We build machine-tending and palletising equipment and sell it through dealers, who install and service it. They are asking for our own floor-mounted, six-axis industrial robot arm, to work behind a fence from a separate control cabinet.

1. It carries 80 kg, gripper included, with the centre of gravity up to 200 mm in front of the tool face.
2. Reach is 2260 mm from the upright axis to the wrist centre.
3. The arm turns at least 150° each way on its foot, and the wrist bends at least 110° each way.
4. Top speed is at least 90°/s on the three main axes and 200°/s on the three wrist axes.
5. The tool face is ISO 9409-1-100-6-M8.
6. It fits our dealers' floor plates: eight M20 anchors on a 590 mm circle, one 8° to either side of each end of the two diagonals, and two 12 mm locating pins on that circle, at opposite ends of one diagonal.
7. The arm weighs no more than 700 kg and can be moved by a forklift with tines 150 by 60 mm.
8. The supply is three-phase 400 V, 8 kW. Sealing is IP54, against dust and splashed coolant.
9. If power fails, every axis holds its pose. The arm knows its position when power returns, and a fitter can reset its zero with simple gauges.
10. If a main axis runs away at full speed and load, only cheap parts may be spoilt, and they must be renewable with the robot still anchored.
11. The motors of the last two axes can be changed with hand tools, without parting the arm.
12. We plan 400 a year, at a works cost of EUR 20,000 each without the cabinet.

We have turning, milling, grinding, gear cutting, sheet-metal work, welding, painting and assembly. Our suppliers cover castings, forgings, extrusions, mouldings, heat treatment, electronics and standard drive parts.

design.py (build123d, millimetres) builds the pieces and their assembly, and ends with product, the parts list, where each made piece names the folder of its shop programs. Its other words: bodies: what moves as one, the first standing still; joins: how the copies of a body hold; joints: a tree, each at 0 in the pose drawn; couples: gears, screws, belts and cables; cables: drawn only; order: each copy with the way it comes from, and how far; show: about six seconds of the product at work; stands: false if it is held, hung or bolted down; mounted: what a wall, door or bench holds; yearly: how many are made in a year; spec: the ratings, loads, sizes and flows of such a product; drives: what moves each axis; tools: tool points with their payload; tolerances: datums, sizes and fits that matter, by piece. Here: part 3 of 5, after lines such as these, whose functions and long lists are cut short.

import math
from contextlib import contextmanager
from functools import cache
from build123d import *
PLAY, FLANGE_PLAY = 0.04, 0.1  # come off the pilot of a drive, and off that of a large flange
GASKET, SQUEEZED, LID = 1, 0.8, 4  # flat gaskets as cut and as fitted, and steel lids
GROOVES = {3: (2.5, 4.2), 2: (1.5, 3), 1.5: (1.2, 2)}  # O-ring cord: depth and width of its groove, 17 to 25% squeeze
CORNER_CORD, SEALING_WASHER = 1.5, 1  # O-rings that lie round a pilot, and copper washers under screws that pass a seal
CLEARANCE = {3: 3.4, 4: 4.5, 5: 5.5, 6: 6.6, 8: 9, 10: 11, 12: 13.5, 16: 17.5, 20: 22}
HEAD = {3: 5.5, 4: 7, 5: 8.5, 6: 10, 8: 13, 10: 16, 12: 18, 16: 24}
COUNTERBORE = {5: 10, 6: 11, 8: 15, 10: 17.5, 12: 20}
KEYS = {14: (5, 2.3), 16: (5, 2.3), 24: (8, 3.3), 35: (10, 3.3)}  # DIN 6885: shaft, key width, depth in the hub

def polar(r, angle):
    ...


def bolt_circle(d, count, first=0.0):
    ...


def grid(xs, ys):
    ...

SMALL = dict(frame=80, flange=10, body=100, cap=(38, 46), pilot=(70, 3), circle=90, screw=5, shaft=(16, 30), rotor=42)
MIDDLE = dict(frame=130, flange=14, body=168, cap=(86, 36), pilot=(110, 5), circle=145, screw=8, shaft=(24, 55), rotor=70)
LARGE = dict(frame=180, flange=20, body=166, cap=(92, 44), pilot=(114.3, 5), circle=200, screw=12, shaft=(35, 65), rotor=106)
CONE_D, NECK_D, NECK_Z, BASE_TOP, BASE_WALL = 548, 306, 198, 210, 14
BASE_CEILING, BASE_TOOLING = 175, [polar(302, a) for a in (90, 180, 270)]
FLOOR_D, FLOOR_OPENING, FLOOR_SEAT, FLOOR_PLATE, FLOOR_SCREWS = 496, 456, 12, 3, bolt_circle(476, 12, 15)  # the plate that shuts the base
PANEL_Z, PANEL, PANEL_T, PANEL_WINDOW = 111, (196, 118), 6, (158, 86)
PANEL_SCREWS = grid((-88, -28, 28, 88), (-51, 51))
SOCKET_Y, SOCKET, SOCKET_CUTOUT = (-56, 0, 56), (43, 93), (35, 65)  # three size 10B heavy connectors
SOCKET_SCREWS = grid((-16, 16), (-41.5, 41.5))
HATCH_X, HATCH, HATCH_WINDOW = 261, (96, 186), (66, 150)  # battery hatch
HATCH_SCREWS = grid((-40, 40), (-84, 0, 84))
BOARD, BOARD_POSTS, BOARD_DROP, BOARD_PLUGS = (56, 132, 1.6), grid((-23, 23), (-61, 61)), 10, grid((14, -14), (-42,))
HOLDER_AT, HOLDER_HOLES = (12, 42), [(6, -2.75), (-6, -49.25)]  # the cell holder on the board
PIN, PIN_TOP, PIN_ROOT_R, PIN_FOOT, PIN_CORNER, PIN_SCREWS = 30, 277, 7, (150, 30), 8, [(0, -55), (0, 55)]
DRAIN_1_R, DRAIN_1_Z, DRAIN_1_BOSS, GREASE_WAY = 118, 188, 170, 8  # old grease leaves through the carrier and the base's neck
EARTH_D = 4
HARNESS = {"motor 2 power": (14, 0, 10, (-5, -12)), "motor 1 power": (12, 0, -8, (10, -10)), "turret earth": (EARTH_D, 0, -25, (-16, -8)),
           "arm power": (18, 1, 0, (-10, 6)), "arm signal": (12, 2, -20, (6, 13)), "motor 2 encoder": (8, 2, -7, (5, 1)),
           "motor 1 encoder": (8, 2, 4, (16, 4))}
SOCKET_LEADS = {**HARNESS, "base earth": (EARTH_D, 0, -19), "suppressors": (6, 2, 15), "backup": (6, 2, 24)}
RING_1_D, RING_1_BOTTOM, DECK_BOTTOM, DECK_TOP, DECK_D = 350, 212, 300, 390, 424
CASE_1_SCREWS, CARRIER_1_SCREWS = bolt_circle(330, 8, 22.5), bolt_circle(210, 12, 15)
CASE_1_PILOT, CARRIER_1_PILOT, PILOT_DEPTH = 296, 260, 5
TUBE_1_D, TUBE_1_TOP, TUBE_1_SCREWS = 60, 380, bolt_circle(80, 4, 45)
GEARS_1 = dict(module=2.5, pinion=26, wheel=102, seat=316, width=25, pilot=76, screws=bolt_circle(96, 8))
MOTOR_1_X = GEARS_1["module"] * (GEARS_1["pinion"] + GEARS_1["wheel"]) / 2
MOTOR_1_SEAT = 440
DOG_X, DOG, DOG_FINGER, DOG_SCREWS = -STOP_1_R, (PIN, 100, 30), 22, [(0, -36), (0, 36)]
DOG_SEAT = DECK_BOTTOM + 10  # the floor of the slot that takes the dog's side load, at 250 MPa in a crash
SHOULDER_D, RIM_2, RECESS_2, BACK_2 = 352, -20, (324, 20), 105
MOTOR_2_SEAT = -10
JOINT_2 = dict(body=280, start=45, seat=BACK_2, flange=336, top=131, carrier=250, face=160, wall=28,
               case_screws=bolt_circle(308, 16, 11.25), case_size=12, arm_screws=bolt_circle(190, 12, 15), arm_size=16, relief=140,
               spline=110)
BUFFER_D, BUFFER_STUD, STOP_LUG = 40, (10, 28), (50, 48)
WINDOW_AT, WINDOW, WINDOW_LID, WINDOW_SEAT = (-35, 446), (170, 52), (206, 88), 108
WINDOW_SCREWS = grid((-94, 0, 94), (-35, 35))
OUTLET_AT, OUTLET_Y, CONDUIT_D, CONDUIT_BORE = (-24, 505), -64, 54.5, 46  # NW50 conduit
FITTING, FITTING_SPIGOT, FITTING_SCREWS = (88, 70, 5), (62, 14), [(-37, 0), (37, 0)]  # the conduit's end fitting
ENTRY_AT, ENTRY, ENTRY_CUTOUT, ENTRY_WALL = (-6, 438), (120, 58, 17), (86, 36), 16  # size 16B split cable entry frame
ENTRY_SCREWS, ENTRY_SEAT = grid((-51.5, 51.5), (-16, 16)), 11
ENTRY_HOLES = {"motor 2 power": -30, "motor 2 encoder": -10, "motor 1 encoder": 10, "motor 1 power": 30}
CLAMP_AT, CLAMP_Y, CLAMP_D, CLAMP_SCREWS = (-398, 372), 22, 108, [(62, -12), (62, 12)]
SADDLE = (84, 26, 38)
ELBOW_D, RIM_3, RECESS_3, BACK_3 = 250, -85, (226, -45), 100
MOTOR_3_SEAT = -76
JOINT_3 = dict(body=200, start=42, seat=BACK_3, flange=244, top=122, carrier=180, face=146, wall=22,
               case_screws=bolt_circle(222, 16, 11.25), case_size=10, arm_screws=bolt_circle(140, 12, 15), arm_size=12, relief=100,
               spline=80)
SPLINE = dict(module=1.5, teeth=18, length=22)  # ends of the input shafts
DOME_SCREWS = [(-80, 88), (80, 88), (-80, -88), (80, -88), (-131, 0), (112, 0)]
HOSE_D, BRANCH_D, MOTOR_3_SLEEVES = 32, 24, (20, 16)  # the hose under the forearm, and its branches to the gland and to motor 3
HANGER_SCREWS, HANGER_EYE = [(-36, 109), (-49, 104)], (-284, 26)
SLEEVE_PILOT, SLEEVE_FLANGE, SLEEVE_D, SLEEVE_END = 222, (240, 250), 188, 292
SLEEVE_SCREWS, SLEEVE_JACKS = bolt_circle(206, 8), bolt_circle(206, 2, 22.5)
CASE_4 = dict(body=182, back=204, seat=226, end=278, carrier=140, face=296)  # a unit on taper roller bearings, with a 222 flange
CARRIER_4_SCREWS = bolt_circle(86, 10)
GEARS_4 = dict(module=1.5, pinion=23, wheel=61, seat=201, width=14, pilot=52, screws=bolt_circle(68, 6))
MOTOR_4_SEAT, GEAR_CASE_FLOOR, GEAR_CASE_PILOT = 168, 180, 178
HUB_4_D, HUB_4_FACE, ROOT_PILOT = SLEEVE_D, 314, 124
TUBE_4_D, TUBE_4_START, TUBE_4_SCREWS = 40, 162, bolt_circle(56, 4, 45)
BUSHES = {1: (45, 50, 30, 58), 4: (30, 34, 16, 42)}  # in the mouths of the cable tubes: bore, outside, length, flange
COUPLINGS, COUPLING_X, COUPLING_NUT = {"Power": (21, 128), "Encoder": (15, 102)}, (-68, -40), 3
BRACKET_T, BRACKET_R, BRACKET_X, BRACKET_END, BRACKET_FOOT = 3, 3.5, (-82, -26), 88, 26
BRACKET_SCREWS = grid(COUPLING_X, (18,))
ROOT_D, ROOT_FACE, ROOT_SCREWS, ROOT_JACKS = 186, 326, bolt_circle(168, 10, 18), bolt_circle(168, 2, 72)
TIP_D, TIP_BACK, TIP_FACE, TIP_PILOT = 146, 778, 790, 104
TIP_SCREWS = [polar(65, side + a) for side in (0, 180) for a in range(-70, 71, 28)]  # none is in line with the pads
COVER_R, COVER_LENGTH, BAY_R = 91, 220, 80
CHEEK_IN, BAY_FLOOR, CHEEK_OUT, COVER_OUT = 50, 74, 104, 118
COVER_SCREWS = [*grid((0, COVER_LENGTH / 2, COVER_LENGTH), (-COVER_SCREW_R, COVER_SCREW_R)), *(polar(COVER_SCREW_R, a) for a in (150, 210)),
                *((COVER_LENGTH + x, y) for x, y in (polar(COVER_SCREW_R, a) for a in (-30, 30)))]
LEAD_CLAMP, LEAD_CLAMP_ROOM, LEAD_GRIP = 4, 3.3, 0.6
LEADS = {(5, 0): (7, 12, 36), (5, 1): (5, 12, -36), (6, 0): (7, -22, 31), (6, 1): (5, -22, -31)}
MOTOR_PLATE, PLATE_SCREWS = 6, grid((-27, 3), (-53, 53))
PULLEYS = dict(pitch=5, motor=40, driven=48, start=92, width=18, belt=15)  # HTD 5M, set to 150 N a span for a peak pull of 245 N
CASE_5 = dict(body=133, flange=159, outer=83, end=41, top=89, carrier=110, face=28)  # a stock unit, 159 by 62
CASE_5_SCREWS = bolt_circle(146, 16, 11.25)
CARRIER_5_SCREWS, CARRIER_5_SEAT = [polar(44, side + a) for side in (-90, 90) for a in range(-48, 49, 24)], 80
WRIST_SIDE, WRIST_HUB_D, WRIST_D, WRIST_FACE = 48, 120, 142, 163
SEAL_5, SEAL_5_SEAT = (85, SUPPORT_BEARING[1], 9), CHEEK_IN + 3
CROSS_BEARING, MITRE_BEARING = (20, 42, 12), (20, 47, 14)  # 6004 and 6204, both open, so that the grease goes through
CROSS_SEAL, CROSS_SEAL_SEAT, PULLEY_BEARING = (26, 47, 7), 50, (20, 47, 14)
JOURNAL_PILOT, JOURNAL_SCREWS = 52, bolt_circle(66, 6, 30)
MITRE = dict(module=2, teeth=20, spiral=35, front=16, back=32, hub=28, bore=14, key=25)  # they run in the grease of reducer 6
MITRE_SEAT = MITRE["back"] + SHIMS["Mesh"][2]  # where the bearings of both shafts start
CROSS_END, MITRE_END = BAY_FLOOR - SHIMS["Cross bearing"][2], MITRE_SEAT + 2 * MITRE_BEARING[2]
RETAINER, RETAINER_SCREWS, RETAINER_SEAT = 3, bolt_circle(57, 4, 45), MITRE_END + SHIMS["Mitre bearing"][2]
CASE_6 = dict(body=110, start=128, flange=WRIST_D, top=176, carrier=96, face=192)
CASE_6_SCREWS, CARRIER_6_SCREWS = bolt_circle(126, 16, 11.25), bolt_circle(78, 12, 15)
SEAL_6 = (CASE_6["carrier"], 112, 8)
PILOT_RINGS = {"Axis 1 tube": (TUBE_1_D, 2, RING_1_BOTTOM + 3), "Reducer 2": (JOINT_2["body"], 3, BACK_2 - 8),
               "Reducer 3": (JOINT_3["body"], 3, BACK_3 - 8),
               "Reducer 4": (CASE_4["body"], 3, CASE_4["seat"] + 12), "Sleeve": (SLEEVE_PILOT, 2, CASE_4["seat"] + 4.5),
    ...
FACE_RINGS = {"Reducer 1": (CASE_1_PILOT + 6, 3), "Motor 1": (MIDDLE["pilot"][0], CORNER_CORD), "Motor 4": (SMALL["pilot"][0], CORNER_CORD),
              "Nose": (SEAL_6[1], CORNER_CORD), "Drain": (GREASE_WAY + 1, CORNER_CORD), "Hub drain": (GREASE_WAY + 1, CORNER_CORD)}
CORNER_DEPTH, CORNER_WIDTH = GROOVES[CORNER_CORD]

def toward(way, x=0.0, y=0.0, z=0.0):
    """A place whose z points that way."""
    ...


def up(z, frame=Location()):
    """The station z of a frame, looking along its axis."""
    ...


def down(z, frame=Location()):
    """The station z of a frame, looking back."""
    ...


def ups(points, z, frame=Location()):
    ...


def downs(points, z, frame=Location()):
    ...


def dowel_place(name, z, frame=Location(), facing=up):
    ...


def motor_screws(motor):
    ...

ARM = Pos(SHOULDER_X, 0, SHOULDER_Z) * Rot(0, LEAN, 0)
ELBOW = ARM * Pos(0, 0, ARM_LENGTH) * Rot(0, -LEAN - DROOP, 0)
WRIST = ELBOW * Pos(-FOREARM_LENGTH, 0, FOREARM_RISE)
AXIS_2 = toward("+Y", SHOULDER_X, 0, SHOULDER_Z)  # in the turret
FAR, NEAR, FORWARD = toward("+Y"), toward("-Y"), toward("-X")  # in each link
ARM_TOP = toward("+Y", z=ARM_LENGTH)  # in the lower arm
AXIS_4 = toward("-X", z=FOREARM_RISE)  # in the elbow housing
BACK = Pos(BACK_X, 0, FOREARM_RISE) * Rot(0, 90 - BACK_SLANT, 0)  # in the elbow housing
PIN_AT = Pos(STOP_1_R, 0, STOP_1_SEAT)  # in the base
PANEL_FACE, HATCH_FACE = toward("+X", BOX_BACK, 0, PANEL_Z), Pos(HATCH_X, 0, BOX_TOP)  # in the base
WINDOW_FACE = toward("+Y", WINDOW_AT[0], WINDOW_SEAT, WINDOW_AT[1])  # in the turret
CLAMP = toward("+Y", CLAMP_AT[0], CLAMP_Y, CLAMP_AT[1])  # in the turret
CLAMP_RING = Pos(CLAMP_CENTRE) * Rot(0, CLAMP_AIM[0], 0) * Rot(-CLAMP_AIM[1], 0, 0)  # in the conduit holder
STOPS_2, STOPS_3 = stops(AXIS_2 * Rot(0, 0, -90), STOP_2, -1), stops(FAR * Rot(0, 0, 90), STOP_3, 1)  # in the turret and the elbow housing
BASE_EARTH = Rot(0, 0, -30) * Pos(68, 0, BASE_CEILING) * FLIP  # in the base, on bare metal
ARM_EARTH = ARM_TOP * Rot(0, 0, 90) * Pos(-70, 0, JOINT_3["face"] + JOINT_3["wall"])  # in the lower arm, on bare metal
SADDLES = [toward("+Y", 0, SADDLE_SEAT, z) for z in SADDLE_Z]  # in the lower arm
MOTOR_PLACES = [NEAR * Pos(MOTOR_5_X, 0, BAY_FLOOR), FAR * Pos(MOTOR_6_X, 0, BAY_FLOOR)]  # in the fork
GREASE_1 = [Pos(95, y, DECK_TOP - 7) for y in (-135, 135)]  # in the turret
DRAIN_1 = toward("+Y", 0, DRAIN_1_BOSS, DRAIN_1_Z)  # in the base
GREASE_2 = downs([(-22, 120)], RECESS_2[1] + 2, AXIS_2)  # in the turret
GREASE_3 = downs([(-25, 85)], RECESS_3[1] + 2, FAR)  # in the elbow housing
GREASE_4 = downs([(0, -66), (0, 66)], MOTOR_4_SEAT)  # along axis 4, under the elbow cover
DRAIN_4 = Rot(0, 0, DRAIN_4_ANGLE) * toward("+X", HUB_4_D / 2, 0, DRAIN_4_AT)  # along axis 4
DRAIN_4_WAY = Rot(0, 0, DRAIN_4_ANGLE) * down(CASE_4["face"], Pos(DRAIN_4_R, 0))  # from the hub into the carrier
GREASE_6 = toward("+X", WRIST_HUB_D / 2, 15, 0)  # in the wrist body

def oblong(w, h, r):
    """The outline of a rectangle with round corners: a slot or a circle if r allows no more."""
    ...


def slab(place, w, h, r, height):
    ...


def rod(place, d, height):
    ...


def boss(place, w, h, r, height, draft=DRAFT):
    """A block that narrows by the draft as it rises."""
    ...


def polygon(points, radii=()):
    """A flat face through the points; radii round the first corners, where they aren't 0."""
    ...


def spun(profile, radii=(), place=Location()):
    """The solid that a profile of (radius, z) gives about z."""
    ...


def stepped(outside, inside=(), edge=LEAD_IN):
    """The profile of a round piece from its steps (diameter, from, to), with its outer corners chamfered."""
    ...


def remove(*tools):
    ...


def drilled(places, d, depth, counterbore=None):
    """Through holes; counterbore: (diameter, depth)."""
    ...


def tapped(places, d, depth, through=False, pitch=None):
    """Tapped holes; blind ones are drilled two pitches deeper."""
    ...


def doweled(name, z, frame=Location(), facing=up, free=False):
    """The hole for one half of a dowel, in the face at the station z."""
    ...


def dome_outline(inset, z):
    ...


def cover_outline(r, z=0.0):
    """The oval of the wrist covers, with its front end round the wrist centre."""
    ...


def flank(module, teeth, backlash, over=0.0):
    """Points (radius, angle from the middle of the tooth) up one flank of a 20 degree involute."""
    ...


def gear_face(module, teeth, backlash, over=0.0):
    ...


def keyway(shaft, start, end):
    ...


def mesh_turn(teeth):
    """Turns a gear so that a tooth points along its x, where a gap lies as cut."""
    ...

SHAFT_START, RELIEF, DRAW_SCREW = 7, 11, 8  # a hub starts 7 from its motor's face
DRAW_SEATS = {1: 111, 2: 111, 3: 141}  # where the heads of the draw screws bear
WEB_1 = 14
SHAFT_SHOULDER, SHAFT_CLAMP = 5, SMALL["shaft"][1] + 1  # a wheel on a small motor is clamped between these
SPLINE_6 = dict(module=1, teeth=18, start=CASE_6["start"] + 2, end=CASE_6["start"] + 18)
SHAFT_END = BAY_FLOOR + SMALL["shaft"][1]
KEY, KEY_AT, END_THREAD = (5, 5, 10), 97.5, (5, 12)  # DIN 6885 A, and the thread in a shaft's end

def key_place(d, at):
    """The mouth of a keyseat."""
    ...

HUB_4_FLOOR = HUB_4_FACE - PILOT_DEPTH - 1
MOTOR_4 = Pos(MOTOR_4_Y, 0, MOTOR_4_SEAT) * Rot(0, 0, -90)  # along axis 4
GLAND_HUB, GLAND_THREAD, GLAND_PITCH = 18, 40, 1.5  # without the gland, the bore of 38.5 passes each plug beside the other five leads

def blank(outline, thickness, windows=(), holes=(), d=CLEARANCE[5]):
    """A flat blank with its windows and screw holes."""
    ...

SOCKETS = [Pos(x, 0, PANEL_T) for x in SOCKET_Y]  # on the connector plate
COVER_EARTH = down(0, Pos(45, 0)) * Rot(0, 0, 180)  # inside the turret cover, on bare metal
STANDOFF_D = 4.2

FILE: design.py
def make_battery_lid():
    with BuildPart() as lid:
        blank(oblong(*HATCH, 6), LID, holes=HATCH_SCREWS)
        drilled(ups(BOARD_POSTS, LID), STANDOFF_D, LID)
    return lid.part


def make_turret_cover():
    with BuildPart() as cover:
        blank(oblong(*WINDOW_LID, 10), LID, holes=WINDOW_SCREWS)
        drilled([COVER_EARTH], 5, LID)  # for a self-clinching stud
    return cover.part


def make_floor_plate():
    with BuildPart() as plate:
        blank(Wire.make_circle(FLOOR_D / 2 - 1), FLOOR_PLATE, holes=FLOOR_SCREWS)
    return plate.part


def make_wrist_cable_clamp():
    """Grips the four leads behind the fork, so that they twist in the forearm and not at their plugs. They go in through its slits."""
    with BuildSketch() as outline:
        Circle(TIP_PILOT / 2 - 0.5)
        for d, y, z in LEADS.values():
            with Locations(Pos(y, z) * Rot(0, 0, math.degrees(math.atan2(z, y)))):
                Circle((d - LEAD_GRIP) / 2, mode=Mode.SUBTRACT)
                Rectangle(TIP_PILOT / 2, 0.6, align=(Align.MIN, Align.CENTER), mode=Mode.SUBTRACT)
    with BuildPart() as disc:
        blank(outline.face().outer_wire(), LEAD_CLAMP)
    return disc.part


def gasket(outline, window, holes):
    with BuildPart() as sheet:
        blank(outline, GASKET, [window], holes)
    return sheet.part


def make_floor_gasket():
    return gasket(Wire.make_circle(FLOOR_D / 2 - 1), Wire.make_circle(FLOOR_OPENING / 2), FLOOR_SCREWS)


def make_connector_gasket():
    return gasket(oblong(*PANEL, 6), oblong(*PANEL_WINDOW, 10), PANEL_SCREWS)


def make_socket_gasket():
    with BuildPart() as sheet:
        blank(oblong(*SOCKET, 4), GASKET, [oblong(*SOCKET_CUTOUT, 3)], SOCKET_SCREWS, CLEARANCE[4])
    return sheet.part


def make_lid_gasket():
    return gasket(oblong(*HATCH, 6), oblong(*HATCH_WINDOW, 10), HATCH_SCREWS)


def make_turret_gasket():
    return gasket(oblong(*WINDOW_LID, 10), oblong(*WINDOW, 12), WINDOW_SCREWS)


def make_wrist_gasket():
    return gasket(cover_outline(COVER_R), cover_outline(BAY_R), COVER_SCREWS)


def make_elbow_gasket():
    return gasket(dome_outline(1, 0), Pos(-8, 0) * dome_outline(36, 0), DOME_SCREWS)


def make_motor_plate():
    """Carries a wrist motor; its slots let the belt be tensioned."""
    half = [(-41, 61), (11, 61), (41, 29)]
    outline = polygon(half + [(x, -y) for x, y in half[::-1]], [6] * 6).outer_wire()
    slots = [Pos(x, y) * oblong(CLEARANCE[5] + 3, CLEARANCE[5], CLEARANCE[5] / 2) for x, y in PLATE_SCREWS]
    with BuildPart() as plate:
        blank(outline, MOTOR_PLATE, [Wire.make_circle(SMALL["pilot"][0] / 2 + 0.2), *slots])
        tapped(ups(motor_screws(SMALL), MOTOR_PLATE), 5, MOTOR_PLATE, through=True)
    return plate.part


def make_journal_retainer():
    with BuildPart() as ring:
        blank(Wire.make_circle(SEAL_5[0] / 2 - 0.5), RETAINER, [Wire.make_circle(18.5)], JOURNAL_SCREWS, CLEARANCE[6])
    return ring.part


def make_mitre_retainer():
    with BuildPart() as ring:
        blank(Wire.make_circle(34), RETAINER, [Wire.make_circle(21)], RETAINER_SCREWS, CLEARANCE[4])
    return ring.part


# thickness, bend radius, the leg's outer face, the foot's end and its edges
HANGER_T, HANGER_R, HANGER_Y, HANGER_FOOT, HANGER_Z = 5, 7.5, -16, -57, (89, 108)
HANGER_MOUTH = 26  # the hose is squeezed in through it


def hanger_leg():
    """The leg as it hangs, in x and z of the elbow, up to the start of the bend."""
    root, (low, high), (x, z) = -SLEEVE_FLANGE[1] - HANGER_T - HANGER_R, HANGER_Z, HANGER_EYE
    strap = polygon([(root, low), (root, high), (root - 56, high), (x - 8, z + 6), (x + 14, z + 16), (root - 30, low)], (0, 0, 6, 0, 0, 5))
    eye = lambda d: Pos(x, z) * Face(Wire.make_circle(d / 2))
    mouth = Pos(x + HOSE_D, z) * Face.make_rect(2 * HOSE_D, HANGER_MOUTH)
    return (strap + eye(HOSE_D + 20) - eye(HOSE_D + 4) - mouth).clean().face()


def make_hanger():
    t, face, (low, high) = HANGER_T, -SLEEVE_FLANGE[1], HANGER_Z
    outer = HANGER_R + t
    bend = HANGER_Y - outer
    with BuildPart() as hanger:
        with BuildSketch(Plane.XY.offset(low)):
            with Locations((face - outer, bend)):
                Circle(outer)
                Circle(HANGER_R, mode=Mode.SUBTRACT)
                Rectangle(outer, outer, align=Align.MIN, mode=Mode.INTERSECT)
            with Locations((face, bend)):
                Rectangle(t, bend - HANGER_FOOT, align=Align.MAX)
        extrude(amount=high - low)
        extrude(up(-HANGER_Y, NEAR) * hanger_leg(), t, dir=(0, -1, 0))
        drilled(ups(HANGER_SCREWS, t - face, AXIS_4), CLEARANCE[5], t)
    return hanger.part


def bracket_leg(root):
    """The leg of the coupling bracket in x and z of axis 4, from the station root back."""
    left, right = BRACKET_X
    holes = [Pos(x, at) * Wire.make_circle(socket_thread(d) / 2 + 0.15) for d, at in COUPLINGS.values() for x in COUPLING_X]
    return Face(polygon([(left, BRACKET_END), (right, BRACKET_END), (right, root), (left, root)], (6, 6)).outer_wire(), holes)


def make_coupling_bracket():
    t, (left, right) = BRACKET_T, BRACKET_X
    outer = BRACKET_R + t
    with BuildPart() as bracket:
        with BuildSketch(Plane.YZ.offset(left)):
            with Locations((outer, MOTOR_4_SEAT - outer)):
                Circle(outer)
                Circle(BRACKET_R, mode=Mode.SUBTRACT)
                Rectangle(outer, outer, align=(Align.MAX, Align.MIN), mode=Mode.INTERSECT)
            with Locations((outer, MOTOR_4_SEAT)):
                Rectangle(BRACKET_FOOT - outer, t, align=(Align.MIN, Align.MAX))
        extrude(amount=right - left)
        extrude(NEAR * bracket_leg(MOTOR_4_SEAT - outer), t, dir=(0, 1, 0))
        drilled(ups(BRACKET_SCREWS, MOTOR_4_SEAT), CLEARANCE[5], t)
    return bracket.part


def make_board():
    width, length, thickness = BOARD
    with BuildPart() as board:
        with BuildSketch():
            RectangleRounded(width, length, 3)
            with Locations(*BOARD_POSTS):
                Circle(1.6, mode=Mode.SUBTRACT)
            with Locations(HOLDER_AT), Locations(*HOLDER_HOLES):
                Circle(1.3, mode=Mode.SUBTRACT)
        extrude(amount=thickness)
    return board.part


# ================================================================ bought parts
def round_part(outside, inside=(), edge=0.0):
    with BuildPart() as part:
        add(spun(stepped(outside, inside, edge)))
    return part.part


def ring(bore, outside, width):
    return round_part([(outside, 0, width)], [(bore, 0, width)])

@cache
def cap_screw(d, length):
    """ISO 4762."""
    head = HEAD[d] / 2
    with BuildPart() as screw:
        add(spun([(0, -length), (d / 2 - 0.4, -length), (d / 2, 0.4 - length), (d / 2, 0), (head, 0), (head, 0.9 * d), (head - 0.1 * d, d),
                  (0, d)]))
        with BuildSketch(Plane.XY.offset(d)):
            RegularPolygon({3: 2.5, 4: 3, 5: 4, 6: 5, 8: 6, 10: 8, 12: 10, 16: 14}[d] / 2, 6, major_radius=False)
        extrude(amount=-0.55 * d, mode=Mode.SUBTRACT)
    return screw.part


def make_lock_nut():
    """ISO 7040 M5."""
    with BuildPart() as nut:
        with BuildSketch():
            RegularPolygon(4, 6, major_radius=False)
        extrude(amount=4.7)
        add(rod(up(4.7), 7.5, 1.5))
        remove(rod(up(0), 5, 7))
    return nut.part


def make_taper_plug():
    """DIN 906 M10x1, which seals in its thread and lies just under the surface."""
    with BuildPart() as plug:
        add(round_part([(10, -8.5, -0.5)], edge=0.4))
        with BuildSketch(Plane.XY):
            RegularPolygon(2.5, 6, major_radius=False)
        extrude(amount=-4.5, mode=Mode.SUBTRACT)
    return plug.part


def make_grease_plug():
    """DIN 908 M10x1."""
    with BuildPart() as plug:
        add(round_part([(10, -8, 0), (14, 0, 3)]))
        with BuildSketch(Plane.XY.offset(3)):
            RegularPolygon(2.5, 6, major_radius=False)
        extrude(amount=-5, mode=Mode.SUBTRACT)
    return plug.part


def bearing_rings(bore, outside, width):
    """The inner ring, and the outer one with its seals and with the balls, which run in the inner ring's raceway."""
    middle, lip, (a, b) = bore + 0.32 * (outside - bore), outside - 0.25 * (outside - bore), (0.35 * width, 0.65 * width)
    inner = round_part([(middle, 0, a), (middle - 2, a, b), (middle, b, width)], [(bore, 0, width)])
    balls = [(middle + 0.1, 0.3, a + 0.02), (middle - 1.9, a + 0.02, b - 0.02), (middle + 0.1, b - 0.02, width - 0.3)]
    return inner, round_part([(outside, 0, width)], [(lip, 0, 0.3), *balls, (lip, width - 0.3, width)])


def lip_seal(shaft, outside, width):
    """DIN 3760 A, with its lip drawn into the shaft."""
    r, rim = shaft / 2, outside / 2
    with BuildPart() as seal:
        add(spun([(rim + 0.1, 0), (rim + 0.1, width), (rim - 1.5, width), (rim - 1.5, 1.5), (r + 2.5, 1.5), (r + 2.5, width - 1),
                  (r + 1, width - 1), (r - 0.3, width - 2.5), (r + 1, 0)]))
    return seal.part


def ring_size(name):
    """Bore and cord of an O-ring."""
    if name in FACE_RINGS:
        return FACE_RINGS[name]
    d, cord, _ = PILOT_RINGS[name]
    return d - 2 * GROOVES[cord][0], cord


def o_ring(name):
    bore, cord = ring_size(name)
    with BuildPart() as rubber:
        Torus((bore + cord) / 2, cord / 2)
    return rubber.part


def grooved(name, start, end):
    """The steps of a reducer's pilot with its O-ring groove."""
    d, cord, at = PILOT_RINGS[name]
    depth, width = GROOVES[cord]
    return [(d - PLAY, start, at - width / 2), (d - 2 * depth, at - width / 2, at + width / 2), (d - PLAY, at + width / 2, end)]


def tube_bush(axis):
    """A flanged plastic bush in a cable tube's mouth, so that the leads don't rub on steel; z points into the tube."""
    bore, outside, length, flange = BUSHES[axis]
    return round_part([(flange, -2, 0), (outside + 0.06, 0, length - 2)], [(bore, -2, length - 2)], 0.8)


STANDOFF_THREAD = 6.5


def make_standoff():
    """Self-clinching and blind, so that the lid stays tight."""
    length = LID + BOARD_DROP
    with BuildPart() as standoff:
        add(rod(up(0), STANDOFF_D, length))
        tapped([up(length)], 3, STANDOFF_THREAD)
    return standoff.part


LUG, LUG_BARREL = (10, 1), (8, 18)


def make_earth_lug():
    (d, thickness), (start, end) = LUG, LUG_BARREL
    with BuildPart() as lug:
        add(slab(Pos(start / 2, 0), d + start, 5, 1, thickness))
        add(rod(up(0), d, thickness))
        add(rod(toward("+X", start, 0, 3), 5.6, end - start))
        remove(rod(up(0), 5.3, thickness), rod(toward("+X", start + 2, 0, 3), EARTH_D, end))
    return lug.part


# ---------------------------------------------------------------- servo motors: z from the flange face along the shaft, sockets toward x, or to the back on the small ones
def motor_rooms(motor):
    """Ends of the iron and of the brake."""
    body = motor["body"]
    return (-0.68 * body, -motor["flange"] - 3), (6 - body, -0.68 * body - 4)


def motor_sockets(motor):
    """Where the power socket and the encoder socket stand, and their plugs' diameters."""
    body, (cap, length) = motor["body"], motor["cap"]
    if motor is SMALL:
        return [(down(-body, Pos(x, 0)), d) for x, (d, _) in zip((30.5, -30), COUPLINGS.values())]
    power, d, encoder = (48, 46, 30) if motor is LARGE else (15, 34, 12)
    return [(toward("+X", motor["frame"] / 2 + power, 0, -120), d), (toward("+X", cap / 2 + encoder, 0, -body - length / 2), 26)]


def socket_thread(d):
    """The thread of a round plug of that diameter."""
    return {15: 12, 21: 17, 26: 15, 34: 23, 46: 40}[d]


def socket_length(d):
    return 10 if d > 21 else 6


def motor_housing(motor):
    frame, flange, body, (pilot, height), (d, _) = (motor[k] for k in ("frame", "flange", "body", "pilot", "shaft"))
    notch = motor_screws(motor)[0][0] - HEAD[motor["screw"]] / 2 - 0.035 * frame
    socket, plug = motor_sockets(motor)[0]
    with BuildPart() as housing:
        add(slab(up(-body), frame, frame, 0.09 * frame, body))
        add(rod(up(0), pilot - PLAY, height))
        # channels over the screws, flutes along the sides, a seam at the brake's cover
        corner = notch + frame / 2
        remove(*(slab(Pos(x, y, -body), frame, frame, 0.07 * frame, body - flange) for x, y in grid((-corner, corner), (-corner, corner))))
        remove(*(rod(Rot(0, 0, a) * Pos(frame / 2 + 0.012 * frame, y * notch, -0.86 * body), 0.06 * frame, 0.86 * body - flange)
                 for a in (90, 180, 270) for y in (-0.72, -0.36, 0.36, 0.72)))
        remove(slab(up(-0.89 * body), frame + 2, frame + 2, 1, 1) - slab(up(-body), frame - 1.6, frame - 1.6, 1, body))
        drilled(ups(motor_screws(motor), 0), CLEARANCE[motor["screw"]], flange)
        if motor is SMALL:
            add([rod(p, socket_thread(size), socket_length(size)) for p, size in motor_sockets(motor)])
        else:
            add(boss(up(frame / 2 - 2 - socket.position.X, socket), plug + 16, plug + 22, 5, socket.position.X - frame / 2 + 2))
            add(rod(socket, socket_thread(plug), socket_length(plug)))
            add([rod(down(-body, Pos(*polar(notch * 1.16, a))), 0.05 * frame, 4) for a in (25, 115, 205, 295)])
        (_, front), (back, _) = motor_rooms(motor)
        remove(round_part([(d + 4.2, -body, back), (0.8 * frame, back, front), (d + 4.2, front, height)]))
    return housing.part


def motor_stator(motor):
    start, end = motor_rooms(motor)[0]
    return round_part([(0.8 * motor["frame"], start, end)], [(motor["rotor"] + 1.6, start, end)])


def motor_brake(motor):
    start, end = motor_rooms(motor)[1]
    return round_part([(0.8 * motor["frame"], start, end)], [(motor["shaft"][0] + 4.6, start, end)])


def motor_encoder(motor):
    body, (cap, length) = motor["body"], motor["cap"]
    socket, plug = motor_sockets(motor)[1]
    with BuildPart() as encoder:
        add(spun([(0, -body - length), (cap / 2, -body - length), (cap / 2, -body), (8, -body), (8, -body - 12), (0, -body - 12)], (0, 3)))
        if motor is not SMALL:
            add(slab(up(12 - socket.position.X, socket), plug + 8, length - 4, 3, socket.position.X - 12))
            add(rod(socket, socket_thread(plug), socket_length(plug)))
    return encoder.part


def shaft_key(d, start, end):
    width, depth = KEYS[d]
    return slab(toward("+X", 0, 0, (start + end) / 2), width - 0.02, end - start, width / 2 - 0.01, d / 2 + depth - 0.3)


def shaft_thread(motor):
    return END_THREAD if motor is SMALL else (DRAW_SCREW, 19)


def motor_rotor(motor):
    (d, length), (start, end) = motor["shaft"], motor_rooms(motor)[0]
    with BuildPart() as rotor:
        add(round_part([(12, -motor["body"] - 10, -motor["body"] + 1), (d + 4, -motor["body"] + 1, start), (motor["rotor"], start, end - 1),
                        (d + 4, end - 1, SHAFT_SHOULDER), (d - 0.02, SHAFT_SHOULDER, length)], edge=0.4))
        add(shaft_key(d, 10, length - (4 if motor is SMALL else RELIEF + 2)))
        tapped([up(length)], *shaft_thread(motor))
    return rotor.part


def plug(d, rise, angled=True):
    """A screwed round plug, keyed; an angled one lets its cable out along x."""
    with BuildPart() as body:
        add(round_part([(d, 0, 0.5 * d), (d - 4, 0.5 * d, rise + (0.45 * d - 2) * angled)], edge=1))
        if angled:
            add(rod(toward("+X", 0, 0, rise), d - 6, 0.8 * d))
        remove(rod(up(0), socket_thread(d), socket_length(d) + 0.5))
    return body.part


# for the power plug and the encoder plug of each motor: its rise, and the way that its cable leaves
PLUGS = {1: ((24, 180), (20, 180)), 2: ((52, None), (50, None)), 3: ((86, 180), (76, 180)),
         4: ((16, 90), (13, 90)), 5: ((16, 45), (13, 135)), 6: ((16, -90), (13, -90))}


def plug_places(motor, axis):
    """Each plug's place on its motor, and the place where its cable leaves it."""
    found = []
    for (socket, d), (rise, way) in zip(motor_sockets(motor), PLUGS[axis]):
        place = socket * Rot(0, 0, way or 0)
        found.append((place, up(rise, place) if way is None else place * toward("+X", 0.8 * d, 0, rise)))
    return found


def motor_plug(motor, axis, which):
    rise, way = PLUGS[axis][which]
    return plug(motor_sockets(motor)[which][1], rise, way is not None)


def coupling_socket(d):
    """A round socket whose thread passes through the bracket, and takes a nut and then the plug."""
    return round_part([(d, -1.4 * d, 0), (socket_thread(d), 0, BRACKET_T + COUPLING_NUT + socket_length(d))], edge=0.5)


def coupling_nut(d):
    with BuildPart() as nut:
        with BuildSketch():
            RegularPolygon(d / 2, 6, major_radius=False)
            Circle(socket_thread(d) / 2, mode=Mode.SUBTRACT)
        extrude(amount=COUPLING_NUT)
    return nut.part


# ---------------------------------------------------------------- cycloidal reducers: case, main bearings, output seal, carrier and input
RACE_WIDTH = 1.2  # of a main bearing, in sections


def main_bearing(outside, section):
    """An angular contact bearing in a reducer; those of reducer 4 have taper rollers."""
    return ring(outside - 2 * section + 0.1, outside, RACE_WIDTH * section)


def reducer_bore(axis, first, last):
    """The steps in a case, from the station first to last: a bearing seat at each end, and the pin ring between them."""
    outside, section, start, end = RACES[axis]
    width = RACE_WIDTH * section
    return [(outside, first, start + width), (outside - section, start + width, end - width), (outside, end - width, last)]


def reducer_core(axis, first, last):
    """The steps of a carrier, from the station first to last: two bearing seats, and two cycloid discs between them."""
    outside, section, start, end = RACES[axis]
    d, start, end = outside - 2 * section, start + RACE_WIDTH * section + 1, end - RACE_WIDTH * section - 1
    middle, disc = (start + end) / 2, outside - section - 0.4
    return [(d, first, start), (disc, start, middle - 0.5), (d, middle - 0.5, middle + 0.5), (disc, middle + 0.5, end), (d, end, last)]


# outside and section of the main bearings, and the stations between which they lie
RACES = {1: (286, 14, RING_1_BOTTOM + 9, DECK_BOTTOM), 2: (262, 13, JOINT_2["start"], JOINT_2["top"] - 9),
         3: (184, 11, JOINT_3["start"], JOINT_3["top"] - 9), 4: (170, 18, CASE_4["back"] + 8, CASE_4["end"]),
         5: (124, 7, CASE_5["end"] + 6, CASE_5["top"]), 6: (100, 7, CASE_6["start"], CASE_6["top"] + 3)}
OUTPUT_SEALS = {1: 8, 2: 8, 3: 8, 5: 5}  # widths of the lip seals that these reducers have between case and carrier


def race_places(axis, frame):
    _, section, start, end = RACES[axis]
    return [up(start, frame), up(end - RACE_WIDTH * section, frame)]


def output_seal(axis):
    outside, section, *_ = RACES[axis]
    return lip_seal(outside - 2 * section, outside, OUTPUT_SEALS[axis])


def outlet(face, depth):
    """The grease way along the middle of a carrier, with the thread for its plug."""
    remove(rod(down(face), GREASE_WAY, depth))
    tapped([up(face)], 10, 10, pitch=1)


def make_reducer_1_case():
    top = DECK_BOTTOM + PILOT_DEPTH
    with BuildPart() as case:
        add(round_part([(RING_1_D, RING_1_BOTTOM, DECK_BOTTOM), (CASE_1_PILOT - PLAY, DECK_BOTTOM, top)],
                       reducer_bore(1, RING_1_BOTTOM, top), 0.5))
        drilled(ups(CASE_1_SCREWS, DECK_BOTTOM), CLEARANCE[12], DECK_BOTTOM - RING_1_BOTTOM)
        doweled("case 1", DECK_BOTTOM, free=True)
        bore, cord = FACE_RINGS["Reducer 1"]
        depth, width = GROOVES[cord]
        remove(up(DECK_BOTTOM - depth) * ring(bore, bore + 2 * width, depth))
    return case.part


CARRIER_1_FACE = BASE_TOP - PILOT_DEPTH


def make_reducer_1_carrier():
    step = RING_1_BOTTOM - 0.5
    with BuildPart() as carrier:
        add(round_part([(CARRIER_1_PILOT - PLAY, CARRIER_1_FACE, step), *reducer_core(1, step, DECK_BOTTOM + 1)],
                       [(TUBE_1_D, CARRIER_1_FACE, 224.9), (104.1, 224.9, 237.1), (88.2, 237.1, DECK_BOTTOM + 1)], 0.4))
        tapped(downs(CARRIER_1_SCREWS, CARRIER_1_FACE), 16, 30)
        doweled("carrier 1", CARRIER_1_FACE, facing=down, free=True)
        drilled([Pos(0, DRAIN_1_R, DECK_BOTTOM + 1)], GREASE_WAY, DECK_BOTTOM + 1 - CARRIER_1_FACE)
    return carrier.part


def make_reducer_1_input():
    seat = GEARS_1["seat"]
    with BuildPart() as sleeve:
        add(round_part([(104, 225, 237), (88, 237, seat - 13), (112, seat - 13, seat), (GEARS_1["pilot"] - 0.03, seat, seat + 8)],
                       [(TUBE_1_D + 4, 225, seat + 8)], 0.5))
        tapped(ups(GEARS_1["screws"], seat), 6, 13, through=True)
    return sleeve.part


def main_case(axis, joint):
    size = joint["case_size"]
    with BuildPart() as case:
        add(round_part([*grooved(f"Reducer {axis}", joint["start"], joint["seat"]), (joint["flange"], joint["seat"], joint["top"])],
                       reducer_bore(axis, joint["start"], joint["top"]), 0.5))
        drilled(ups(joint["case_screws"], joint["top"]), CLEARANCE[size], joint["top"] - joint["seat"], (COUNTERBORE[size], size + 1))
        doweled(f"case {axis}", joint["seat"], facing=down, free=True)
    return case.part


def main_carrier(axis, joint):
    with BuildPart() as carrier:
        add(round_part([*reducer_core(axis, joint["start"], joint["top"] + 1), (joint["carrier"] - PLAY, joint["top"] + 1, joint["face"])],
                       edge=0.4))
        remove(round_part([(62, joint["start"], joint["spline"] - SPLINE["length"] - 1),
                           (46.2, joint["spline"] - SPLINE["length"] - 1, joint["spline"] + 3.05)]))
        tapped(ups(joint["arm_screws"], joint["face"]), joint["arm_size"], joint["arm_size"] + 10)
        doweled(f"carrier {axis}", joint["face"])
        outlet(joint["face"], joint["face"] - joint["spline"])
    return carrier.part


def splined_input(d, module, teeth, start, end):
    """The sun wheel's hub, which takes the toothed end of an input shaft; tips and roots run clear, so that only the flanks bear."""
    with BuildPart() as hub:
        add(round_part([(d, start, end)], [(module * (teeth - 2), start, end)]))
        extrude(up(start) * gear_face(module * 1.004, teeth, 0, 0.15), end - start, dir=(0, 0, 1), mode=Mode.SUBTRACT)
    return hub.part


def main_input(joint):
    return splined_input(46, SPLINE["module"], SPLINE["teeth"], joint["spline"] - SPLINE["length"], joint["spline"] + 3)


def make_reducer_4_case():
    back, seat, end = (CASE_4[k] for k in ("back", "seat", "end"))
    with BuildPart() as case:
        add(round_part([(SLEEVE_PILOT - FLANGE_PLAY, back, seat), *grooved("Reducer 4", seat, end)],
                       [(GEAR_CASE_PILOT, back, back + 7), *reducer_bore(4, back + 7, end)], 0.4))
        drilled(ups(SLEEVE_SCREWS, seat), CLEARANCE[10], seat - back)
    return case.part


def make_reducer_4_carrier():
    start, end, face = RACES[4][2], CASE_4["end"] + 1, CASE_4["face"]
    with BuildPart() as carrier:
        add(round_part([*reducer_core(4, start, end), (CASE_4["carrier"] - PLAY, end, face)],
                       [(56.2, start, 254.9), (66.1, 254.9, 263.1), (TUBE_4_D, 263.1, face)], 0.4))
        tapped(ups(CARRIER_4_SCREWS, face), 8, 17)
        doweled("carrier 4", face)
        # the grease way, from behind the front bearing to an O-ring under the hub
        depth = face - CASE_4["end"] + RACE_WIDTH * RACES[4][1] + 6
        remove(rod(DRAIN_4_WAY, FACE_RINGS["Hub drain"][0] + 2 * CORNER_WIDTH, CORNER_DEPTH), rod(DRAIN_4_WAY, GREASE_WAY, depth + 4),
               rod(DRAIN_4_WAY * toward("+X", z=depth), GREASE_WAY - 2, 25))
    return carrier.part


def make_reducer_4_input():
    seat = GEARS_4["seat"]
    with BuildPart() as sleeve:
        add(round_part([(GEARS_4["pilot"] - 0.03, seat - 6, seat), (80, seat, seat + 9), (56, seat + 9, 255), (66, 255, 263)],
                       [(TUBE_4_D + 3, seat - 6, 263)], 0.5))
        tapped(downs(GEARS_4["screws"], seat), 5, 9, through=True)
    return sleeve.part


def make_reducer_5_case():
    end, outer, top = (CASE_5[k] for k in ("end", "outer", "top"))
    with BuildPart() as case:
        add(round_part([*grooved("Reducer 5", end, BAY_FLOOR), (CASE_5["flange"], BAY_FLOOR, outer), (CASE_5["body"], outer, top)],
                       reducer_bore(5, end, top), 0.4))
        drilled(ups(CASE_5_SCREWS, outer), CLEARANCE[6], outer - BAY_FLOOR)
    return case.part


INPUT_5 = (CASE_5["face"] + 5, CASE_5["top"] - 5)  # the ends of its crank


def make_reducer_5_carrier():
    face, top, step = CASE_5["face"], CASE_5["top"] + 1, CASE_5["end"] - 1
    with BuildPart() as carrier:
        add(round_part([(CASE_5["carrier"] - PLAY, face, step), *reducer_core(5, step, top)], edge=0.4))
        remove(round_part([(30.2, *INPUT_5), (22.2, INPUT_5[1], top)]))
        drilled(ups(CARRIER_5_SCREWS, top), CLEARANCE[10], top - face, (COUNTERBORE[10], top - CARRIER_5_SEAT))
        doweled("carrier 5", face, facing=down, free=True)
    return carrier.part


def make_reducer_5_input():
    d, shoulder, (start, end) = SMALL["shaft"][0], PULLEYS["start"] - 1, INPUT_5
    with BuildPart() as shaft:
        add(round_part([(30, start + 0.05, end - 0.05), (22, end - 0.05, shoulder), (d - 0.02, shoulder, SHAFT_END)], edge=0.4))
        add(shaft_key(d, KEY_AT - 5, KEY_AT + 5))
        tapped([up(SHAFT_END)], *END_THREAD)
    return shaft.part


def make_reducer_6_case():
    case6 = CASE_6
    with BuildPart() as case:
        add(round_part([*grooved("Reducer 6", case6["start"], WRIST_FACE), (case6["flange"], WRIST_FACE, case6["top"]),
                        (SEAL_6[1] - PLAY, case6["top"], case6["top"] + 3)], reducer_bore(6, *RACES[6][2:]), 0.4))
        drilled(ups(CASE_6_SCREWS, case6["top"]), CLEARANCE[6], case6["top"] - WRIST_FACE)
        doweled("case 6", WRIST_FACE, facing=down, free=True)
    return case.part


def make_reducer_6_carrier():
    step = RACES[6][3] + 1
    with BuildPart() as carrier:
        add(round_part([*reducer_core(6, CASE_6["start"], step), (CASE_6["carrier"] - PLAY, step, CASE_6["face"])], edge=0.4))
        remove(rod(up(CASE_6["start"]), 32.2, SPLINE_6["end"] + 3.05 - CASE_6["start"]))
        tapped(ups(CARRIER_6_SCREWS, CASE_6["face"]), 6, 14)
        doweled("carrier 6", CASE_6["face"])
        outlet(CASE_6["face"], CASE_6["face"] - SPLINE_6["end"])
    return carrier.part


def make_reducer_6_input():
    return splined_input(32, SPLINE_6["module"], SPLINE_6["teeth"], SPLINE_6["start"], SPLINE_6["end"] + 3)


# ---------------------------------------------------------------- belts and mitre gears
def pulley_d(teeth):
    return teeth * PULLEYS["pitch"] / math.pi - 1.14


def pulley(teeth, hub, flanged):
    """HTD 5M, keyed; z is the distance from the fork's middle. The belt is slid on over the pulley that has no flanges."""
    d, bore, start, end = pulley_d(teeth), SMALL["shaft"][0], PULLEYS["start"], PULLEYS["start"] + PULLEYS["width"]
    clamp = BAY_FLOOR + SHAFT_CLAMP
    with BuildPart() as wheel:
        steps = [(27, hub, start - 1), (d + 5, start - 1, start), (d, start, end),
                 (d + 5, end, end + 1)] if flanged else [(27, hub, start), (d, start, end)]
        add(round_part(steps, [(bore, hub, clamp), (23, clamp, steps[-1][2])]))
        remove(*(rod(Pos(*p, start), 3.2, end - start) for p in bolt_circle(d - 1.1, teeth)))
        keyway(bore, hub, clamp)
    return wheel.part


def belt(centres):
    """A toothed belt round the driven pulley at the origin and the motor's pulley on x."""
    def loop(grow):
        big, small = (pulley_d(PULLEYS[k]) / 2 + grow for k in ("driven", "motor"))
        lean, motor = math.degrees(math.acos((big - small) / centres)), Vector(centres, 0)
        a, b = [Vector(*polar(big, t)) for t in (lean, 180, -lean)], [motor + Vector(*polar(small, t)) for t in (-lean, 0, lean)]
        return Wire([Edge.make_three_point_arc(*a), Edge.make_line(a[2], b[0]), Edge.make_three_point_arc(*b), Edge.make_line(b[2], a[0])])
    with BuildPart() as band:
        extrude(up(PULLEYS["start"] + (PULLEYS["width"] - PULLEYS["belt"]) / 2) * Face(loop(1.8), [loop(0)]), PULLEYS["belt"],
                dir=(0, 0, 1))
    return band.part


def mitre_gear(hand):
    """A stock spiral mitre gear of one hand (1 or -1); the apex of its cones is the origin."""
    module, teeth, front, back, root2 = MITRE["module"], MITRE["teeth"], MITRE["front"], MITRE["back"], math.sqrt(2)
    r = module * teeth / 2
    tip, heel = (r + module / root2, r - module / root2), (r - 1.8 * module, r + 1.8 * module)
    cone, toe = r * root2, front / heel[1]
    side = [((radius - cone), radius * (math.pi * module / 2 / cone - angle)) for radius, angle in flank(module, teeth * root2, 0.15)[3::2]]
    side = [(-1.25 * module, side[0][1] * 0.9), *side, (1.6 * module, side[-1][1] + 0.5 * module)]
    outline = [Vector(r + h / root2, way * w, r - h / root2) for way, run in ((1, side), (-1, side[::-1])) for h, w in run]
    twist = lambda k: hand * math.degrees(math.tan(math.radians(MITRE["spiral"])) * root2 * math.log(2 * k / (1 + toe)))
    gap = Solid.make_loft([Rot(0, 0, twist(k)) * Wire.make_polygon([p * k for p in outline]) for k in (0.6, 0.75, 0.9, 1.05)])
    with BuildPart() as gear:
        add(spun([(MITRE["bore"] / 2, front), (heel[0] * toe, front), (tip[0] * toe, tip[1] * toe), tip, heel, (MITRE["hub"] / 2, heel[1]),
                  (MITRE["hub"] / 2, back), (MITRE["bore"] / 2, back)]))
        remove(*(Rot(0, 0, 360 * k / teeth) * gap for k in range(teeth)))
        keyway(MITRE["bore"], front, back)
    return gear.part


# ---------------------------------------------------------------- fittings
def stop_buffer(stop):
    """An aluminium tube that folds up in a crash, between a plate with a stud and a polyurethane cap; a key goes in through the cap."""
    (thread, stud), length = BUFFER_STUD, stop["buffer"]
    with BuildPart() as buffer:
        add(spun([(0, -stud), (thread / 2, -stud), (thread / 2, 0), (BUFFER_D / 2, 0), (BUFFER_D / 2, length), (0, length)], (0, 0, 0, 0, 2)))
        remove(round_part([(BUFFER_D - 6, 4, length - 4), (10, length - 4, length)]))
        with BuildSketch(Plane.XY.offset(4)):
            RegularPolygon(2.5, 6, major_radius=False)
        extrude(amount=-5, mode=Mode.SUBTRACT)
    return buffer.part


SOCKET_FLANGE, SOCKET_HEIGHT, INSERT_DEPTH, RELIEF_DEPTH = 5, 40, 18, 46


def heavy_socket(number):
    """A heavy rectangular bulkhead socket with three modules and two locking levers, and the clamp behind it that relieves its leads."""
    w, h = SOCKET_CUTOUT
    with BuildPart() as socket:
        add(slab(up(0), *SOCKET, 4, SOCKET_FLANGE))
        add(slab(up(0), SOCKET[0], h + 8, 5, SOCKET_HEIGHT))
        add(slab(up(-INSERT_DEPTH), w - 1, h - 1, 3, INSERT_DEPTH))
        add(slab(up(-RELIEF_DEPTH), 28, h - 3, 3, 10))
        add([slab(Pos(x, 0, 2 - RELIEF_DEPTH), 3, 12, 1, RELIEF_DEPTH - INSERT_DEPTH) for x in (-12, 12)])
        remove(*(rod(Pos(0, high, -RELIEF_DEPTH), d, 10) for d, k, high, *_ in SOCKET_LEADS.values() if k == number))
        for turn in (Rot(0, 0, 0), Rot(0, 0, 180)):
            lever = polygon([(14, 18), (30, 18), (50, 32), (46, 52), (20, 67), (17, 60), (38, 47), (39, 37), (14, 30)], [2] * 9)
            add([turn * Solid.extrude(toward("+X", x) * lever, (2, 0, 0)) for x in (-SOCKET[0] / 2 - 2, SOCKET[0] / 2)])
            add(rod(turn * toward("+X", -SOCKET[0] / 2 - 1, 24, 60.5), 8, SOCKET[0] + 2))
        remove(slab(up(22), w, h, 3, 20), *(rod(Pos(x, y, 12), 4, 12) for x, y in grid((-10, 0, 10), (-15, 0, 15))))
        drilled(ups(SOCKET_SCREWS, SOCKET_FLANGE), CLEARANCE[4], SOCKET_FLANGE)
    return socket.part


def make_entry_frame():
    length, width, thickness = ENTRY
    with BuildPart() as frame:
        add(slab(up(0), length, width, 6, thickness))
        remove(*(slab(Pos(x, 0, thickness - 2), 19, 19, 1, 2) for x in ENTRY_HOLES.values()))
        remove(*(rod(Pos(x, 0), HARNESS[lead][0], thickness) for lead, x in ENTRY_HOLES.items()))
        drilled(ups(ENTRY_SCREWS, thickness), CLEARANCE[5], thickness, (COUNTERBORE[5], thickness - ENTRY_SEAT))
    return frame.part


GLAND_LENGTH, GLAND_SHANK = 26, 12


def hose_gland(side):
    """One half (1 or -1) of a split gland. The halves are pegged together round the hose once the plugs are through, and screwed in as one."""
    pegs = [toward("-Y", x, 0, 7) for x in (-18, 18)]
    with BuildPart() as gland:
        with BuildSketch():
            RegularPolygon(23, 6, major_radius=False)
        extrude(amount=14)
        add(round_part([(GLAND_THREAD, -GLAND_SHANK, 0), (38, 0, GLAND_LENGTH)], edge=1))
        remove(rod(up(-GLAND_SHANK), BRANCH_D, 50))
        split(bisect_by=Plane.XZ, keep=Keep.BOTTOM if side > 0 else Keep.TOP)
        add([rod(place, 4, 5 - side / 2) for place in pegs], mode=Mode.ADD if side > 0 else Mode.SUBTRACT)
    return gland.part


def make_conduit_fitting():
    """Its jaws close on the conduit's end."""
    (length, width, thickness), (d, depth) = FITTING, FITTING_SPIGOT
    with BuildPart() as fitting:
        add(slab(up(0), length, width, width / 2, thickness))
        add(round_part([(d - 0.2, -depth, 0)], edge=0.5))
        remove(rod(up(-depth), CONDUIT_D - 0.4, depth + thickness))
        drilled(ups(FITTING_SCREWS, thickness), CLEARANCE[5], thickness)
    return fitting.part


def make_hanger_grommet():
    return round_part([(HOSE_D + 6, -HANGER_T - 1.5, -HANGER_T), (HOSE_D + 4.4, -HANGER_T, 0), (HOSE_D + 8, 0, 1.5)],
                      [(HOSE_D + 0.5, -HANGER_T - 1.5, 1.5)], 0.4)


CLAMP_TANG, CLAMP_WIDTH = 12, 34


def make_conduit_holder():
    half = CLAMP_WIDTH / 2
    with BuildPart() as holder:
        add(CLAMP_RING * round_part([(72, -half - 14, -half), (CLAMP_D, -half, half), (72, half, half + 14)], edge=3))
        add(slab(Pos(48, 0, 0), 50, 46, 10, CLAMP_TANG))
        remove(rod(up(-40, CLAMP_RING), CONDUIT_D, 80))
        drilled(ups(CLAMP_SCREWS, CLAMP_TANG), CLEARANCE[8], CLAMP_TANG)
    return holder.part


CONDUIT_START = (OUTLET_AT[0], OUTLET_Y + FITTING_SPIGOT[1], OUTLET_AT[1])
CONDUIT_END, HOLDER_MOUTH = (up(z, CLAMP * CLAMP_RING).position for z in (CLAMP_WIDTH / 2, -CLAMP_WIDTH / 2 - 18))
CONDUIT_AIM = (CONDUIT_END - HOLDER_MOUTH).normalized()
CONDUIT_WAY = [(OUTLET_AT[0], OUTLET_Y - 6, OUTLET_AT[1]), (-48, -140, 503), (-115, -195, 484), (-210, -218, 445), (-310, -208, 416),
               (-400, -158, 404), (-442, -70, 396), HOLDER_MOUTH]
CORRUGATION, CONDUIT_WALL = 9, 1.2


def conduit_path():
    return Edge.make_spline([Vector(*p) for p in CONDUIT_WAY], [Vector(0, -1, 0), CONDUIT_AIM], scale=False)


def make_conduit():
    """The corrugated conduit from the turret's outlet to the holder, as it lies."""
    path = conduit_path()
    count = 2 * round(path.length / CORRUGATION)
    stations = [(Vector(*CONDUIT_START), Vector(0, -1, 0)), *((path @ (k / count), path % (k / count)) for k in range(count + 1)),
                (CONDUIT_END, CONDUIT_AIM)]
    hoop = lambda station, d: Edge.make_circle(d / 2, Plane(station[0], station[1].cross(Vector(0, 0, 1)), station[1]))
    sizes = [CONDUIT_D - 5 * (k % 2 == 0 and 0 < k < len(stations) - 1) for k in range(len(stations))]
    hoops = [hoop(s, d) for s, d in zip(stations, sizes)] + [hoop(s, d - 2 * CONDUIT_WALL) for s, d in zip(stations, sizes)][::-1]
    with BuildPart() as conduit:
        add(Solid(Shell([Face.make_surface_from_curves(a, b) for a, b in zip(hoops, hoops[1:] + hoops[:1])])))
    return conduit.part


# ================================================================ assembly
ROLL, NOSE = ELBOW * AXIS_4, WRIST * FORWARD
NEAR_5, FAR_5 = WRIST * NEAR, WRIST * FAR
MOTORS = {1: Plane((MOTOR_1_X, 0, MOTOR_1_SEAT), (-1, 0, 0), (0, 0, -1)).location, 2: up(MOTOR_2_SEAT, AXIS_2) * Rot(0, 0, 90),
          3: up(MOTOR_3_SEAT, ELBOW * FAR) * Rot(0, 0, -90), 4: ROLL * MOTOR_4,
          5: WRIST * MOTOR_PLACES[0] * Rot(0, 0, 90), 6: WRIST * MOTOR_PLACES[1] * Rot(0, 0, -90)}
SERVOS = {1: MIDDLE, 2: LARGE, 3: MIDDLE, 4: SMALL, 5: SMALL, 6: SMALL}
PLUG_PLACES = {axis: [(MOTORS[axis] * p, MOTORS[axis] * q) for p, q in plug_places(SERVOS[axis], axis)] for axis in MOTORS}
WHEEL_1, WHEEL_4 = mesh_turn(GEARS_1["wheel"]), ROLL * Rot(0, 0, -90 / GEARS_4["wheel"])
SHAFT_6 = NOSE * mesh_turn(MITRE["teeth"])
PANEL_AT, HATCH_AT, LID_AT, DOME_AT = (up(SQUEEZED, p) for p in (PANEL_FACE, HATCH_FACE, WINDOW_FACE, ELBOW * BACK))
BOARD_AT = down(-BOARD_DROP, HATCH_AT)
COVERS = [up(CHEEK_OUT + SQUEEZED, side) for side in (NEAR_5, FAR_5)]
GASKET_SINK = (SQUEEZED - GASKET) / 2
FLOOR_AT, LEAD_CLAMP_AT = down(FLOOR_SEAT - SQUEEZED), up(TIP_FACE + PILOT_DEPTH + (LEAD_CLAMP_ROOM + LEAD_CLAMP) / 2,
                                                          ROLL) * Rot(180, 0, 0)
HOSE_EYE = (HANGER_EYE[0], HANGER_Y, HANGER_EYE[1])
DOG_AT = down(DOG_SEAT, Pos(DOG_X, 0))
BUFFERS = {2: [seat for *_, seat in STOPS_2], 3: [ELBOW * seat for *_, seat in STOPS_3]}
CLAMP_HALVES = [ARM * saddle * turn * Rot(90, 0, 0) * Pos(0, 0, -SADDLE[1] / 2) for saddle in SADDLES
                for turn in (Location(), down(2 * SADDLE[2]))]
COUPLINGS_AT = {kind: [ROLL * toward("-Y", x, BRACKET_T, at) for x in COUPLING_X] for kind, (_, at) in COUPLINGS.items()}
BUSHES_AT = {1: [up(BASE_CEILING - 6), down(TUBE_1_TOP)], 4: [up(TUBE_4_START, ROLL), down(HUB_4_FLOOR + 4, ROLL)]}
MITRES = [FAR_5, SHAFT_6]

KEYS_AT = [up(2 - KEY[1], p) for p in (FAR_5 * key_place(SMALL["shaft"][0], KEY_AT), *(p * key_place(MITRE["bore"], MITRE["key"]) for p in MITRES))]
SMALL_ENDS = [*(up(SHAFT_CLAMP, MOTORS[k]) for k in (4, 5, 6)), *(up(BAY_FLOOR + SHAFT_CLAMP, side) for side in (NEAR_5, FAR_5)),
              *(down(MITRE["front"], p) for p in MITRES)]
BEARINGS = {"cross": [up(MITRE_SEAT, FAR_5)], "pulley": [up(CROSS_END - PULLEY_BEARING[2], FAR_5)],
            "mitre": [up(z, NOSE) for z in (MITRE_SEAT, MITRE_END - MITRE_BEARING[2])]}
GREASE_PLUGS = [*GREASE_1, *GREASE_2, *(ELBOW * p for p in GREASE_3), *(ROLL * p for p in GREASE_4), up(JOINT_2["face"], AXIS_2),
                up(JOINT_3["face"], ELBOW * FAR), up(CASE_6["face"], NOSE)]
TAPER_PLUGS = [DRAIN_1, ROLL * DRAIN_4, WRIST * GREASE_6]
WASHER, FOREARM_WASHER, PLATE_WASHER = 2, (8.4, 16, 1.6), (5.3, 10, 1)
PLATE_WASHERS = [p for place in MOTOR_PLACES for p in ups(PLATE_SCREWS, MOTOR_PLATE, WRIST * place)]  # they bridge the slots
ROOT_WASHERS, TIP_WASHERS = ups(ROOT_SCREWS, ROOT_FACE, ROLL), downs(TIP_SCREWS, TIP_BACK, ROLL)
SOCKET_AT = [up(SQUEEZED, PANEL_AT * p) for p in SOCKETS]
SOCKET_WASHERS = [p for socket in SOCKET_AT for p in ups(SOCKET_SCREWS, SOCKET_FLANGE, socket)]
DRAW_WASHERS = {axis: up(DRAW_SEATS[axis], MOTORS[axis]) for axis in (2, 3)}
EARTHS = [BASE_EARTH, ARM * ARM_EARTH, LID_AT * COVER_EARTH]
# the frame that each pilot's O-ring lies in, and the face that each other one is let into
RING_FRAMES = {"Axis 1 tube": Location(), "Reducer 2": AXIS_2, "Reducer 3": ELBOW * FAR, "Reducer 4": ROLL, "Sleeve": ROLL,
               "Gear case": ROLL, "Axis 4 tube": ROLL, "Reducer 5": NEAR_5, "Journal": FAR_5, "Reducer 6": NOSE,
               "Reducer 1": down(DECK_BOTTOM), "Motor 1": MOTORS[1], "Motor 4": MOTORS[4], "Nose": up(CASE_6["top"], NOSE),
               "Drain": down(CARRIER_1_FACE, Pos(0, DRAIN_1_R)), "Hub drain": ROLL * DRAIN_4_WAY}

# Each dowel: its copy, the piece that it is pressed into, and its place on that piece's face.
PINS = {name: (f"Large dowel-{k + 1}" if k < 6 else f"Small dowel-{k - 5}", f"{host}-1", dowel_place(name, *where))
        for k, (name, host, *where) in enumerate((
    ("carrier 1", "Base", CARRIER_1_FACE), ("case 1", "Turret", DECK_BOTTOM, Location(), down), ("case 2", "Turret", BACK_2, AXIS_2),
    ("carrier 2", "Reducer 2 carrier", JOINT_2["face"], ARM * FAR), ("case 3", "Elbow housing", BACK_3, ELBOW * FAR),
    ("carrier 3", "Reducer 3 carrier", JOINT_3["face"], ARM * ARM_TOP), ("gear case", "Elbow housing", MOTOR_4_SEAT, ROLL),
    ("carrier 4", "Reducer 4 carrier", CASE_4["face"], ROLL), ("root", "Forearm hub", HUB_4_FACE, ROLL),
    ("tip", "Fork", TIP_FACE, ROLL, down),
    ("carrier 5", "Wrist body", CASE_5["face"], NEAR_5), ("carrier 6", "Reducer 6 carrier", CASE_6["face"], NOSE),
    ("case 6", "Wrist body", WRIST_FACE, NOSE)))}

# Each set of screws: size, length, and the places where the heads bear. All are ISO 4762, class 12.9; in aluminium they get the
# torque of class 8.8, and over a flat gasket they are drawn up until it has lost a fifth of its thickness. The root and fork screws
# bear on hardened washers and get thread lock. By friction alone the joints of axes 4 to 6 hold 1.6 times their peak torque or more.
SCREWS = {
    "Base screw": (16, 55, downs(CARRIER_1_SCREWS, BASE_CEILING)),
    "Base tube screw": (6, 16, downs(TUBE_1_SCREWS, BASE_CEILING - 6)),
    "Stop pin screw": (16, 50, ups(PIN_SCREWS, PIN_FOOT[1], PIN_AT)),
    "Floor screw with thread lock": (5, 10, ups(FLOOR_SCREWS, FLOOR_PLATE, FLOOR_AT)),
    "Earth screw": (5, 8, [up(LUG[1], p) for p in EARTHS[:2]]),
    "Connector plate screw": (5, 16, ups(PANEL_SCREWS, PANEL_T, PANEL_AT)),
    "Socket screw": (4, 12, [up(SEALING_WASHER, p) for p in SOCKET_WASHERS]),
    "Battery lid screw": (5, 12, ups(HATCH_SCREWS, LID, HATCH_AT)),
    "Board screw": (3, 6, ups(BOARD_POSTS, BOARD[2], BOARD_AT)),
    "Ring screw": (12, 110, downs(CASE_1_SCREWS, RING_1_BOTTOM)),
    "Centre gear 1 screw with thread lock": (6, 25, ups(GEARS_1["screws"], GEARS_1["seat"] + WEB_1, WHEEL_1)),
    "Dog screw": (12, 35, ups(DOG_SCREWS, DOG[2] - 13, DOG_AT)),
    "Motor 1 screw": (8, 30, downs(motor_screws(MIDDLE), -MIDDLE["flange"], MOTORS[1])),
